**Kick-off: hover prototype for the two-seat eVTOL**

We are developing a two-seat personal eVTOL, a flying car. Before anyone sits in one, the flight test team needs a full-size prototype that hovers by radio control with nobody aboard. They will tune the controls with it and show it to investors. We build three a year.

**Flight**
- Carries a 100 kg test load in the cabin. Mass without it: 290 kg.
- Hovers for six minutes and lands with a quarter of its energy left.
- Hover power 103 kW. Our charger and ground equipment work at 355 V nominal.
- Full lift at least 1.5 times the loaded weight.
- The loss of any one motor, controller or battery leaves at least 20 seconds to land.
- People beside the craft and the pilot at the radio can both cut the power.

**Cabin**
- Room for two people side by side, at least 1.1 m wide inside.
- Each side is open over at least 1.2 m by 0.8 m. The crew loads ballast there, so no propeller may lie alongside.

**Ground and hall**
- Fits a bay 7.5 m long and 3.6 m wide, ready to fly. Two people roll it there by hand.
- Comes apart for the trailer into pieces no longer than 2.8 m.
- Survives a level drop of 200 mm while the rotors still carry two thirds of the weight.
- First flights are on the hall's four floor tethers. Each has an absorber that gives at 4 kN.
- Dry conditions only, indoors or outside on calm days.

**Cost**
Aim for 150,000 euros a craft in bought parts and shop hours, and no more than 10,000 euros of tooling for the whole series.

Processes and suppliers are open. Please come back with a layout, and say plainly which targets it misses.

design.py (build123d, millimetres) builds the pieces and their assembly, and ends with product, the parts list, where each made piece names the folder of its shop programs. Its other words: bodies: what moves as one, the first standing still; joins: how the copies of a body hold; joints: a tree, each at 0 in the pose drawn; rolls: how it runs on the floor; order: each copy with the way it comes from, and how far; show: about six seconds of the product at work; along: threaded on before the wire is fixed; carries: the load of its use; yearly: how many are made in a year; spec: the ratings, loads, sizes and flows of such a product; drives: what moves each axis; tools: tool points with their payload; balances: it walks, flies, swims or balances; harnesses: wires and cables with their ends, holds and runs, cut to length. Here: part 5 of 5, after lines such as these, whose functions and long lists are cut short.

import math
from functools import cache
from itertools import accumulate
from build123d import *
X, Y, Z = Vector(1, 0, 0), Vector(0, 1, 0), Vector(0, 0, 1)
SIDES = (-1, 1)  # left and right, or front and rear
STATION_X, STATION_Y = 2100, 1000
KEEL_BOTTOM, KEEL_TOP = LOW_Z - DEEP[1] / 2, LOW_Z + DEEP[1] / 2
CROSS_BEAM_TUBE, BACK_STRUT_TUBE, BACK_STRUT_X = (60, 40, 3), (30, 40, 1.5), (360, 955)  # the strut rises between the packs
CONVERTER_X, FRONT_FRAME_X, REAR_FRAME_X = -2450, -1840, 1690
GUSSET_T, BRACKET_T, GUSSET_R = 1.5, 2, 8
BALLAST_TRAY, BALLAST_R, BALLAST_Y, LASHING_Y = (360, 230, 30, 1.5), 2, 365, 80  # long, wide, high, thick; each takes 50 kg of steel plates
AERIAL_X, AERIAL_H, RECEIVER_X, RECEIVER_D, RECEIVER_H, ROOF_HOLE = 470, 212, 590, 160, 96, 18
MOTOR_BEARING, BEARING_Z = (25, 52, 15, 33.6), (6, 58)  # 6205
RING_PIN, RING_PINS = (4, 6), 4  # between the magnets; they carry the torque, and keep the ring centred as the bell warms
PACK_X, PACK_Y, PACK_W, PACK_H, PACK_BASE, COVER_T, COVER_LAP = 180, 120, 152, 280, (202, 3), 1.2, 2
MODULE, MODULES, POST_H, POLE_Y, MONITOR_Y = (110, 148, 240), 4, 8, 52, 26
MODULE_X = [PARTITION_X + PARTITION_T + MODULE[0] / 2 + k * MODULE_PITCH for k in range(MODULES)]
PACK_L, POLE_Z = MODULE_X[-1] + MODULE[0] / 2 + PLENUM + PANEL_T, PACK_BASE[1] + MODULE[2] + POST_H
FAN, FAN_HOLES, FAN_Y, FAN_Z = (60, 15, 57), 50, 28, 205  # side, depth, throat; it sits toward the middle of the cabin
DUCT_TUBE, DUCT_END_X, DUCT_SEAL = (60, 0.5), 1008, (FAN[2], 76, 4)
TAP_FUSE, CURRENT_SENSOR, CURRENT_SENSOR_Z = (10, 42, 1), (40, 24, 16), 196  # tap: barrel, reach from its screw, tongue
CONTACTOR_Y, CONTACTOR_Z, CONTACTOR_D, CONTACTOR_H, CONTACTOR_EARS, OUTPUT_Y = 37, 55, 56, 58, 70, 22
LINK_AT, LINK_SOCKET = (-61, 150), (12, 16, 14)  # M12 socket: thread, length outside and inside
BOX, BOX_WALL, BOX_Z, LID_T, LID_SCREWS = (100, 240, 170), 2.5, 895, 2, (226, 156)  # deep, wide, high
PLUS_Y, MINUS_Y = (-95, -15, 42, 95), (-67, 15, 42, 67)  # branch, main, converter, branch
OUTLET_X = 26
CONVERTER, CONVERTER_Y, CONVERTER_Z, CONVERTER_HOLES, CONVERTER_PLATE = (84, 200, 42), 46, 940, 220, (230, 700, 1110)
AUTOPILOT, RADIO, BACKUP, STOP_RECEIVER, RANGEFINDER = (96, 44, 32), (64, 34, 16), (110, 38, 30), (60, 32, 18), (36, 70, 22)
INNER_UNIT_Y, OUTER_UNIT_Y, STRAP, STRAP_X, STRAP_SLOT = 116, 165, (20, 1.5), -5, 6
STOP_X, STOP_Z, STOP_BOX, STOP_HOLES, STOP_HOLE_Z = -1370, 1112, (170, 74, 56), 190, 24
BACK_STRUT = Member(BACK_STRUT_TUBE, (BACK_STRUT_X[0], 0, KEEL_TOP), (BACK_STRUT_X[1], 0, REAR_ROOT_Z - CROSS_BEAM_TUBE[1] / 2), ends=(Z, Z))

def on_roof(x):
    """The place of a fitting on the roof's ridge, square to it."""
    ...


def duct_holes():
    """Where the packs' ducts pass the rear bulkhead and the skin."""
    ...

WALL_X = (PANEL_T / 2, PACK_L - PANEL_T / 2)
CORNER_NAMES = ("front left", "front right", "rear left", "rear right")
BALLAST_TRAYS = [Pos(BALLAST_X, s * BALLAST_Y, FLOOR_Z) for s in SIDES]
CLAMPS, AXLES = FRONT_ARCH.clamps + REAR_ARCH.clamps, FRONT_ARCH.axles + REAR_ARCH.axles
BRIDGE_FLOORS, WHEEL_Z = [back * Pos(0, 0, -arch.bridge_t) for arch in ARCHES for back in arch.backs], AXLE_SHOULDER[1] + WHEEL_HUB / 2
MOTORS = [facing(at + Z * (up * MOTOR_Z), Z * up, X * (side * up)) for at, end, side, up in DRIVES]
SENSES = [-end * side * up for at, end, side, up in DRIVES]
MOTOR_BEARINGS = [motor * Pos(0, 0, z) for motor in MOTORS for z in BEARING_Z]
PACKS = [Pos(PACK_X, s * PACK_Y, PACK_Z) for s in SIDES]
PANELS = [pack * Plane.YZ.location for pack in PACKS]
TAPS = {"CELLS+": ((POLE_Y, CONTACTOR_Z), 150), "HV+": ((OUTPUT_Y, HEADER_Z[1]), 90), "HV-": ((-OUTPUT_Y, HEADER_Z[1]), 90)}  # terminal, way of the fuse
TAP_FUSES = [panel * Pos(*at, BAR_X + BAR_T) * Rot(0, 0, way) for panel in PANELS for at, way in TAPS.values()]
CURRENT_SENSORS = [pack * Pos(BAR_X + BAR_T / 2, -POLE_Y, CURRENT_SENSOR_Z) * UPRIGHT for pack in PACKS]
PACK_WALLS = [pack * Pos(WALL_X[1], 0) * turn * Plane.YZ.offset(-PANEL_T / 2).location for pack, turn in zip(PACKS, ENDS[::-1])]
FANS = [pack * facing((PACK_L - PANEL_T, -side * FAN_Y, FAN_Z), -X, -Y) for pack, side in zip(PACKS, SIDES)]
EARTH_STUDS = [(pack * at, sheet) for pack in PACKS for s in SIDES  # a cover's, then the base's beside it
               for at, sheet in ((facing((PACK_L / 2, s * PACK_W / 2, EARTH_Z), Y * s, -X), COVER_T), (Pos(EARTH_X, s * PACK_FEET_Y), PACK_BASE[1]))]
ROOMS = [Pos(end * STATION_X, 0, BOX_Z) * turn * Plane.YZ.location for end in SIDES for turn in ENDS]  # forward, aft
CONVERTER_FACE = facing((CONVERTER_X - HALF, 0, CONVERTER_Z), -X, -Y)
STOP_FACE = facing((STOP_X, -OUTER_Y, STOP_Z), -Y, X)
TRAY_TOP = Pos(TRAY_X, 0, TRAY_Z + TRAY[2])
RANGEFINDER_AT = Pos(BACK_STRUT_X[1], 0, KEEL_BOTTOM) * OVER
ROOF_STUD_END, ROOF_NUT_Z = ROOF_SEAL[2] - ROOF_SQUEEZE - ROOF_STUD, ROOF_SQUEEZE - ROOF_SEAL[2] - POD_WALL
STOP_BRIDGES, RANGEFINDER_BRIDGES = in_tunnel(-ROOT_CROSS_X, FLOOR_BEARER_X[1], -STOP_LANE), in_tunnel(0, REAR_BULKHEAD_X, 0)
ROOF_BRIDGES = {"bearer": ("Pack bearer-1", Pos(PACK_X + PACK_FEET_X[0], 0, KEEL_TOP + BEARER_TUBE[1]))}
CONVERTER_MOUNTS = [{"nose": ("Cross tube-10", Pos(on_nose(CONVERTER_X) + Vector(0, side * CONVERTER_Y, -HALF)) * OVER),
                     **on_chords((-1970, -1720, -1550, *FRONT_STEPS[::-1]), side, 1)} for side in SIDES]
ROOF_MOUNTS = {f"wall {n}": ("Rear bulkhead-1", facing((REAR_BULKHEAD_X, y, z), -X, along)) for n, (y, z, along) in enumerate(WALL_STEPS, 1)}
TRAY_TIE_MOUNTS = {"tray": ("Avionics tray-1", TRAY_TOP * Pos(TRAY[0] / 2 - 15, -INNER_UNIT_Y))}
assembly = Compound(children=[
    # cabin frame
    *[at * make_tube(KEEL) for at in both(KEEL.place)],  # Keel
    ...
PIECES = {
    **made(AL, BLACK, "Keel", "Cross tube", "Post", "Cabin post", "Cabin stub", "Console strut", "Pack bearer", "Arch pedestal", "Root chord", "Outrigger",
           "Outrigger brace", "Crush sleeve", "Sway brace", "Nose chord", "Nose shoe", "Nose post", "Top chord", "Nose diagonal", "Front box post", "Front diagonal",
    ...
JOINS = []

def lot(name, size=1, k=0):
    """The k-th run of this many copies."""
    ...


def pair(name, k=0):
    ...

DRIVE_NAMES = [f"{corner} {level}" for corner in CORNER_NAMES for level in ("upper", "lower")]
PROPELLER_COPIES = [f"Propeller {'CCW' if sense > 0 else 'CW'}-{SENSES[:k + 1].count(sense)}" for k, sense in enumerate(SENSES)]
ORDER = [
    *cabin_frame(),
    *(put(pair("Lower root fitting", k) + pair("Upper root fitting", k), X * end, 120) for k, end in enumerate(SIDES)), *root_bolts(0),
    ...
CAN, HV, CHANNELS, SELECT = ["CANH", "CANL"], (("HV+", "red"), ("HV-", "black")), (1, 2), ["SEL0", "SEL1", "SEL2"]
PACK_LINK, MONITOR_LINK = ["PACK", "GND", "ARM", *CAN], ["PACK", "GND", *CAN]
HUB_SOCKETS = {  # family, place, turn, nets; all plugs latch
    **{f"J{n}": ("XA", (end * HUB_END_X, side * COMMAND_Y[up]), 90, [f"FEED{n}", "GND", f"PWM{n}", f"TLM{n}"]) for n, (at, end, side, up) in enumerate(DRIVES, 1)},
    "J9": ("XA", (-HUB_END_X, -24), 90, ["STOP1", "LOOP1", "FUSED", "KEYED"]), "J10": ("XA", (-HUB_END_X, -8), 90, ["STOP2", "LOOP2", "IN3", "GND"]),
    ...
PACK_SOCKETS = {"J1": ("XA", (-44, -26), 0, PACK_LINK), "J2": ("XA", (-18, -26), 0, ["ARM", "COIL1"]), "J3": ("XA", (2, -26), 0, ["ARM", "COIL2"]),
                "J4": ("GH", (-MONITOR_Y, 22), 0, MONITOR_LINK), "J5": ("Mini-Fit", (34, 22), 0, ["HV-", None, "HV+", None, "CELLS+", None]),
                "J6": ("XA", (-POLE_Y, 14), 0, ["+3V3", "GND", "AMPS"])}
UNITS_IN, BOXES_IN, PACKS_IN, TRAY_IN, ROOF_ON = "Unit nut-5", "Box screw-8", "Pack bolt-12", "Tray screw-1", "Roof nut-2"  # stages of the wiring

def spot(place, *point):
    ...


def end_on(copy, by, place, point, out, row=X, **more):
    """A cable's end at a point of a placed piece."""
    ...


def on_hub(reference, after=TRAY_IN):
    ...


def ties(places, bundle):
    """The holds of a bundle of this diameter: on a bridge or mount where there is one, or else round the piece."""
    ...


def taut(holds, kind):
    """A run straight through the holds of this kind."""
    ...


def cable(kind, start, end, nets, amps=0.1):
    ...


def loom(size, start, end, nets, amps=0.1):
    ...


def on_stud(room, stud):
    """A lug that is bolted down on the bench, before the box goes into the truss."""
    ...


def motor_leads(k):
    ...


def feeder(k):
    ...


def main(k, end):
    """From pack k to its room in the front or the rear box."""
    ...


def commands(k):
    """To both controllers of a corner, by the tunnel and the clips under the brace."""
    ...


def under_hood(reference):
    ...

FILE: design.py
def converter_cables(k):
    """Traction voltage from room k of the front box to converter k, and 15 V from there to the interlock board."""
    side, unit, socket = SIDES[k], f"Converter-{k + 1}", f"J{11 + k}"
    place = CONVERTER_FACE * Pos(-side * CONVERTER_Y, -CONVERTER[1] / 2, BRACKET_T + 18)
    holds = ties(CONVERTER_MOUNTS[k], 6)
    below = spot(ROOMS[k], PLUS_Y[2], -BOX[2] / 2 - 25, OUTLET_X)
    return [{"name": f"Converter input {k + 1}", "after": BOXES_IN,
             "ends": {"plus": on_stud(k, 10), "minus": on_stud(k, 6), "unit": end_on(unit, "lead", place, (-side * 22, 0, 0), -Y)},
             "holds": {"fork": {"at": below, "along": list(Z)}},
             "runs": [["plus", 100, "fork"], ["minus", 70, "fork"],
                      {"via": ["fork", (455, 510)[k], [-2200, side * 60, 762], [CONVERTER_X - 10, side * 127, 800], "unit"], "cover": "braid"}],
             "wires": [[net, f"{pole}.1", f"unit.{n}", f"0.75 mm2 {colour} 600 V", 0.3] for n, (pole, (net, colour)) in enumerate(zip(("plus", "minus"), HV), 1)]},
            {"name": f"Converter output {k + 1}", "after": UNITS_IN,
             "ends": {"unit": end_on(unit, "lead", place, (side * 22, 0, 0), -Y), "board": on_hub(socket)},
             "holds": holds,
             "runs": [["unit", 200, [CONVERTER_X - 50, side * 35, 720], "nose", 545, [-STATION_X, side * 110, KEEL_TOP + 10], *taut(holds, "chord"), 360, under_hood(socket), "board"]],
             "cables": [cable("2x0.75 cable", "unit", "board", HUB_SOCKETS[socket][3], 3)]}]


def stop_cables():
    holds, sockets = ties(STOP_BRIDGES, 11), ("J9", "J10")
    ends = {f"station {k}": end_on("Stop station-1", "lead", STOP_FACE, (20 * k, -STOP_BOX[1] / 2, 28), -Y) for k in CHANNELS}
    return {"name": "Stop loops", "after": UNITS_IN, "holds": holds, "ends": ends | {socket: on_hub(socket) for socket in sockets},
            "runs": [*([end, 555, [-1345, -115, 740], "cross 1"] for end in ends), taut(holds, "cross"), *([list(holds)[-1], 380, under_hood(socket), socket] for socket in sockets)],
            "cables": [cable("4x0.34 cable", end, socket, HUB_SOCKETS[socket][3], 2) for end, socket in zip(ends, sockets)]}


def pack_wiring(k):
    board = lambda reference: {"board": f"Pack board-{k + 1}", "ref": reference, "keyed": "numbered sleeve"}
    panel, built, after = PANELS[k], f"Fuse nut-{k + 1}", f"Pole screw-{8 * k + 1}"
    taps = {end: end_on(f"Tap fuse-{n + 1}", "lead", TAP_FUSES[n], (TAP_FUSE[1], 0, TAP_FUSE[0] / 2), X, Y) for n, end in enumerate(("cells", "plus", "minus"), len(TAPS) * k)}
    monitor = lambda m, y: end_on(f"Cell module-{MODULES * k + m + 1}", "JST GH 4", PACKS[k], (MODULE_X[m], y, POLE_Z - POST_H), Z, Y, keyed="either way round")
    harnesses = [
        {"name": f"Pack {k + 1} socket", "after": built, "runs": [["a", 105, spot(panel, -55, 185, 52), "b"]], "wires": loom("AWG24 PTFE", "a", "b", PACK_LINK, 0.6),
         "ends": {"a": end_on(f"Link socket-{k + 1}", "lead", panel, (*LINK_AT, LINK_SOCKET[2]), Z, Y, pitch=1.7), "b": board("J1") | {"fitted_in_place": True}}},
        {"name": f"Pack {k + 1} taps", "after": built, "ends": taps | {"J5": board("J5")},
         "runs": [["cells", 220, spot(panel, 0, 120, 62), spot(panel, 0, 200, 62), "J5"], ["plus", 70, "J5"], ["minus", 95, "J5"]],
         "wires": [[net, f"{end}.1", f"J5.{PACK_SOCKETS['J5'][3].index(net) + 1}", "0.5 mm2 orange 600 V", 1.6] for end, net in zip(taps, TAPS)]},
        {"name": f"Pack {k + 1} current", "after": built, "runs": [["a", 60, "b"]], "wires": loom("AWG24 PTFE", "a", "b", PACK_SOCKETS["J6"][3], 0.02),
         "ends": {"a": end_on(f"Current sensor-{k + 1}", "lead", CURRENT_SENSORS[k], (0, 8, CURRENT_SENSOR[2]), Z, pitch=1.7), "b": board("J6")}},
        {"name": f"Pack {k + 1} fan", "after": after, "runs": [["a", (120, 95)[k], "b"]], "wires": loom("AWG26 PTFE", "a", "b", MONITOR_LINK[:2], 0.15),
         "ends": {"a": monitor(MODULES - 1, -MONITOR_Y), "b": end_on(f"Pack fan-{k + 1}", "lead", FANS[k], (0, FAN[0] / 2, FAN[1] / 2), Y, pitch=1.7)}}]
    for n, side in enumerate(SIDES, 1):
        harnesses.append({"name": f"Pack {k + 1} coil {n}", "after": built, "wires": loom("AWG24 PTFE", "a", "b", ["ARM", f"COIL{n}"], 0.3),
                          "ends": {"a": end_on(f"Contactor-{2 * k + n}", "lead", panel, (side * (CONTACTOR_Y + 10), CONTACTOR_Z + 26.5, 40), Y, Z), "b": board(f"J{n + 1}")},
                          "runs": [["a", 150 + 10 * n, spot(panel, side * 42, 180, 48), "b"]]})
        lug = lambda m: end_on(f"Earth stud-{m + 1}", "ring M5", EARTH_STUDS[m][0], (0, 0, EARTH_STUDS[m][1]), X, Z)
        harnesses.append({"name": f"Pack {k + 1} earth {n}", "after": f"Cover screw-{12 * k + 12}", "ends": {"cover": lug(4 * k + 2 * n - 2), "base": lug(4 * k + 2 * n - 1)},
                          "runs": [["cover", 100, "base"]], "wires": [["PE", "cover.1", "base.1", "10 mm2 green-yellow flex"]]})
    for n, x in enumerate(MODULE_X):
        y = -MONITOR_Y * (-1) ** n
        harnesses.append({"name": f"Pack {k + 1} monitor {n + 1}", "after": after, "ends": {"a": monitor(n - 1, y) if n else board("J4"), "b": monitor(n, y)},
                          "runs": [["a", 140, spot(PACKS[k], x - MODULE[0] / 2, y, POLE_Z + 12), "b"]], "wires": loom("AWG26 PTFE", "a", "b", MONITOR_LINK)})
    socket = f"J{13 + k}"
    link = [net if net == own else f"{net}>{own}" for net, own in zip(HUB_SOCKETS[socket][3], PACK_LINK)]
    return [*harnesses, {"name": f"Pack {k + 1} link", "after": TRAY_IN,
                         "ends": {"board": on_hub(socket), "pack": end_on(f"Link socket-{k + 1}", "M12 5", panel, (*LINK_AT, -LINK_SOCKET[1]), -Z)},
                         "runs": [["board", (398, 352)[k], under_hood(socket), "pack"]], "cables": [cable("5x0.25 screened cable", "board", "pack", link, 0.6)]}]


def tray_wiring():
    """Short looms between the board and the units beside it."""
    top = lambda copy, by, x, y, unit: end_on(copy, by, TRAY_TOP, (x, y, unit[2]), Z, keyed="numbered sleeve")
    far = {**{socket: top("Autopilot-1", f"JST GH {len(HUB_SOCKETS[socket][3])}", HUB_SOCKETS[socket][1][0], 12 - INNER_UNIT_Y, AUTOPILOT) for socket in ("J16", "J17", "J18")},
           **{socket: top("Stop receiver-1", "lead", HUB_SOCKETS[socket][1][0], OUTER_UNIT_Y, STOP_RECEIVER) for socket in ("J20", "J21")},
           "J19": top("Backup battery-1", "lead", -30, INNER_UNIT_Y, BACKUP)}
    looms = [*((f"Autopilot channel {k}", f"J{15 + k}", "AWG26", 0.9, 60) for k in CHANNELS), ("Autopilot sensing", "J18", "AWG26", 0.1, 60),
             ("Backup", "J19", "AWG18", 3, 70), *((f"Radio stop {k}", f"J{19 + k}", "AWG22", 0.7, 135) for k in CHANNELS)]
    return [*({"name": name, "after": "Autopilot-1", "ends": {"a": on_hub(socket), "b": far[socket]}, "runs": [["a", length, "b"]],
               "wires": loom(size, "a", "b", HUB_SOCKETS[socket][3], amps)} for name, socket, size, amps, length in looms),
            {"name": "Telemetry", "after": "Autopilot-1", "runs": [["a", 55, "b"]], "wires": loom("AWG26", "a", "b", ["+5V", "GND", "TX>RX", "RX>TX"], 0.3),
             "ends": {"a": top("Autopilot-1", "JST GH 6", -15, -12 - INNER_UNIT_Y, AUTOPILOT), "b": top("Radio-1", "JST GH 6", -15, -OUTER_UNIT_Y, RADIO)}}]


def sensor_cables():
    strut = {f"strut {n}": ("Back strut-1", BACK_STRUT.place * Pos(140 * n - 60, 0, BACK_STRUT_TUBE[1] / 2)) for n in range(1, 5)}
    upward, aft = ties(TRAY_TIE_MOUNTS | ROOF_BRIDGES | strut | ROOF_MOUNTS, 8), ties(RANGEFINDER_BRIDGES, 6)
    upward["tray"]["after"] = TRAY_IN
    return [{"name": "Roof", "after": UNITS_IN,
             "ends": {"autopilot": end_on("Autopilot-1", "JST GH 4", TRAY_TOP, (AUTOPILOT[0] / 2, -INNER_UNIT_Y, 18), X, Y, after=TRAY_IN),
                      "radio": end_on("Radio-1", "SMA", TRAY_TOP, (20, -OUTER_UNIT_Y, RADIO[2]), Z, after=TRAY_IN),
                      "aerial": end_on("Aerial-1", "SMA", on_roof(AERIAL_X), (0, 0, ROOF_STUD_END), -Z, after=ROOF_ON),
                      "receiver": end_on("Satellite receiver-1", "M8 4", on_roof(RECEIVER_X), (0, 0, ROOF_STUD_END), -Z, after=ROOF_ON)},
             "holds": upward,
             "runs": [["autopilot", 92, "tray"], ["radio", 158, "tray"],
                      ["tray", 380, [20, -25, 715], "bearer", 205, *taut(upward, "strut"), 240, "wall 1", 260, "wall 2", 250, "wall 3"],
                      ["wall 3", 310, "receiver"], ["wall 3", 430, "aerial"]],
             "cables": [cable("4x0.14 screened cable", "autopilot", "receiver", ["+5V", "GND", "CAN2H", "CAN2L"]), {"kind": "coax", "d": 2.8, "from": "radio", "to": "aerial"}]},
            {"name": "Rangefinder", "after": UNITS_IN, "holds": aft,
             "ends": {"board": on_hub("J15"), "sensor": end_on("Rangefinder-1", "M8 4", RANGEFINDER_AT, (-RANGEFINDER[0] / 2, 0, RANGEFINDER[2] / 2), -X, Y)},
             "runs": [["board", 365, under_hood("J15"), *taut(aft, "cross"), 300, "sensor"]], "cables": [cable("4x0.25 screened cable", "board", "sensor", HUB_SOCKETS["J15"][3])]}]


HARNESSES = [*map(motor_leads, range(8)), *map(feeder, range(8)), *(main(k, end) for end in SIDES for k in (0, 1)), *map(commands, range(4)),
             *converter_cables(0), *converter_cables(1), stop_cables(), *pack_wiring(0), *pack_wiring(1), *tray_wiring(), *sensor_cables()]

ROTOR_PIECES = {"Motor shaft": 1, "Motor bearing inner ring": 2, "Bearing spacer": 1, "Shaft nut": 1, "Rotor bell": 1, "Magnet ring": 1, "Ring pin": RING_PINS,
                "Propeller hub": 1, "Hub screw": 6, "Propeller plate": 1, "Lock washer": 6, "Propeller bolt": 6}

# Lift, by blade elements: it hovers at 2760 rpm and 39 N m above, 2980 rpm and 37 N m below: 11.4 kW a motor, 103 kW from the packs, which six minutes warm by 28 K.
#   At 75 N m or 3900 rpm a station pulls 1940 N, 1.8 times its share of the weight.
#   One pack alone hovers it at 3630 rpm and 68 N m, on peak ratings: it must land within 30 s.
# The stations twist at 61 to 64 Hz, above the 46 to 50 turns a second of the hover; a burst of full throttle passes through that, and flight on one pack runs beside it.
# Strength against 0.6 of yield, at full thrust: keels 67, cross beams 63, back strut 56 and cabin posts 31 of 66 MPa as welded.
#   Nose bar 61 of 66 and skid 335 of 390, with 200 N of a hand at their tips.
# Limits: a level drop of 235 mm with two thirds of lift takes the rear leaf to 470 of its 503 MPa; tail first, it may sink at 0.5 m/s.
#   Each tether has a shock absorber that gives at 4 kN.
RATED_NM, PEAK_NM, TOP_RPM, ROTOR_PULL, PAYLOAD_KG = 50, 75, 3900, 1200, 100


def spin(turns):
    return {f"{name} rotor": 360 * turns * sense for name, sense in zip(DRIVE_NAMES, SENSES)}


product = {
    "name": "Two-seat eVTOL hover prototype",
    "yearly": 3,
    "pieces": PIECES,
    "bodies": {"airframe": ["Keel-1"],
               **{f"{name} rotor": [PROPELLER_COPIES[k], *(copy for piece, size in ROTOR_PIECES.items() for copy in lot(piece, size, k))] for k, name in enumerate(DRIVE_NAMES)},
               **{f"{name} wheel": lot("Rim", 1, k) + lot("Tyre", 1, k) + pair("Wheel bearing outer ring", k) for k, name in enumerate(CORNER_NAMES)}},
    "joins": JOINS,
    "joints": [*({"name": f"{name} rotor", "type": "hinge", "on": "airframe", "moves": f"{name} rotor", "at": list((at * Pos(0, 0, BEARING_Z[1])).position), "axis": [0, 0, 1]}
                 for name, at in zip(DRIVE_NAMES, MOTORS)),
               *({"name": f"{name} wheel", "type": "hinge", "on": "airframe", "moves": f"{name} wheel", "at": list((at * Pos(0, 0, WHEEL_Z)).position), "axis": [0, 1, 0]}
                 for name, at in zip(CORNER_NAMES, AXLES))],
    "drives": [{"joint": f"{name} rotor", "by": [f"Stator-{k + 1}", f"Magnet ring-{k + 1}"], "rated": RATED_NM, "peak": PEAK_NM, "speed": 6 * TOP_RPM, "brake": False}
               for k, name in enumerate(DRIVE_NAMES)],
    "tools": [{"on": tray, "at": spot(at, 0, 0, BALLAST_TRAY[3]), "payload_kg": PAYLOAD_KG / 2} for tray, at in zip(pair("Ballast tray"), BALLAST_TRAYS)],
    "balances": True,  # it flies
    "rolls": {"along": [-1, 0, 0], "wheels": [[f"{name} wheel", f"Tyre-{k + 1}"] for k, name in enumerate(CORNER_NAMES)]},  # pushed by hand, parked on chocks
    "carries": [{"on": pair("Ballast tray"), "newtons": 10 * PAYLOAD_KG}, {"on": ["Cabin floor-1"], "newtons": 1000}],
    "harnesses": HARNESSES,
    "order": ORDER,
    "show": [{"move": {"roll": 600}, "seconds": 1.5}, {"move": spin(1), "seconds": 1.5}, {"move": spin(9), "seconds": 3.5, "steady": True}],
    "spec": {"grams": 290000,
             "volts": 355, "watts": 103000,
             "flows": [{"of": "air", "bar": 0.001, "in": [PACK_X + WALL_X[1], y, z], "out": [DUCT_END_X - 5, y, z], "bore": 50} for y, z, d in duct_holes()],
             "loads": [{"joint": f"{DRIVE_NAMES[0]} rotor", "newton_metres": PEAK_NM}, {"on": "Propeller hub-1", "newtons": ROTOR_PULL, "way": [0, 0, 1]}]},
}
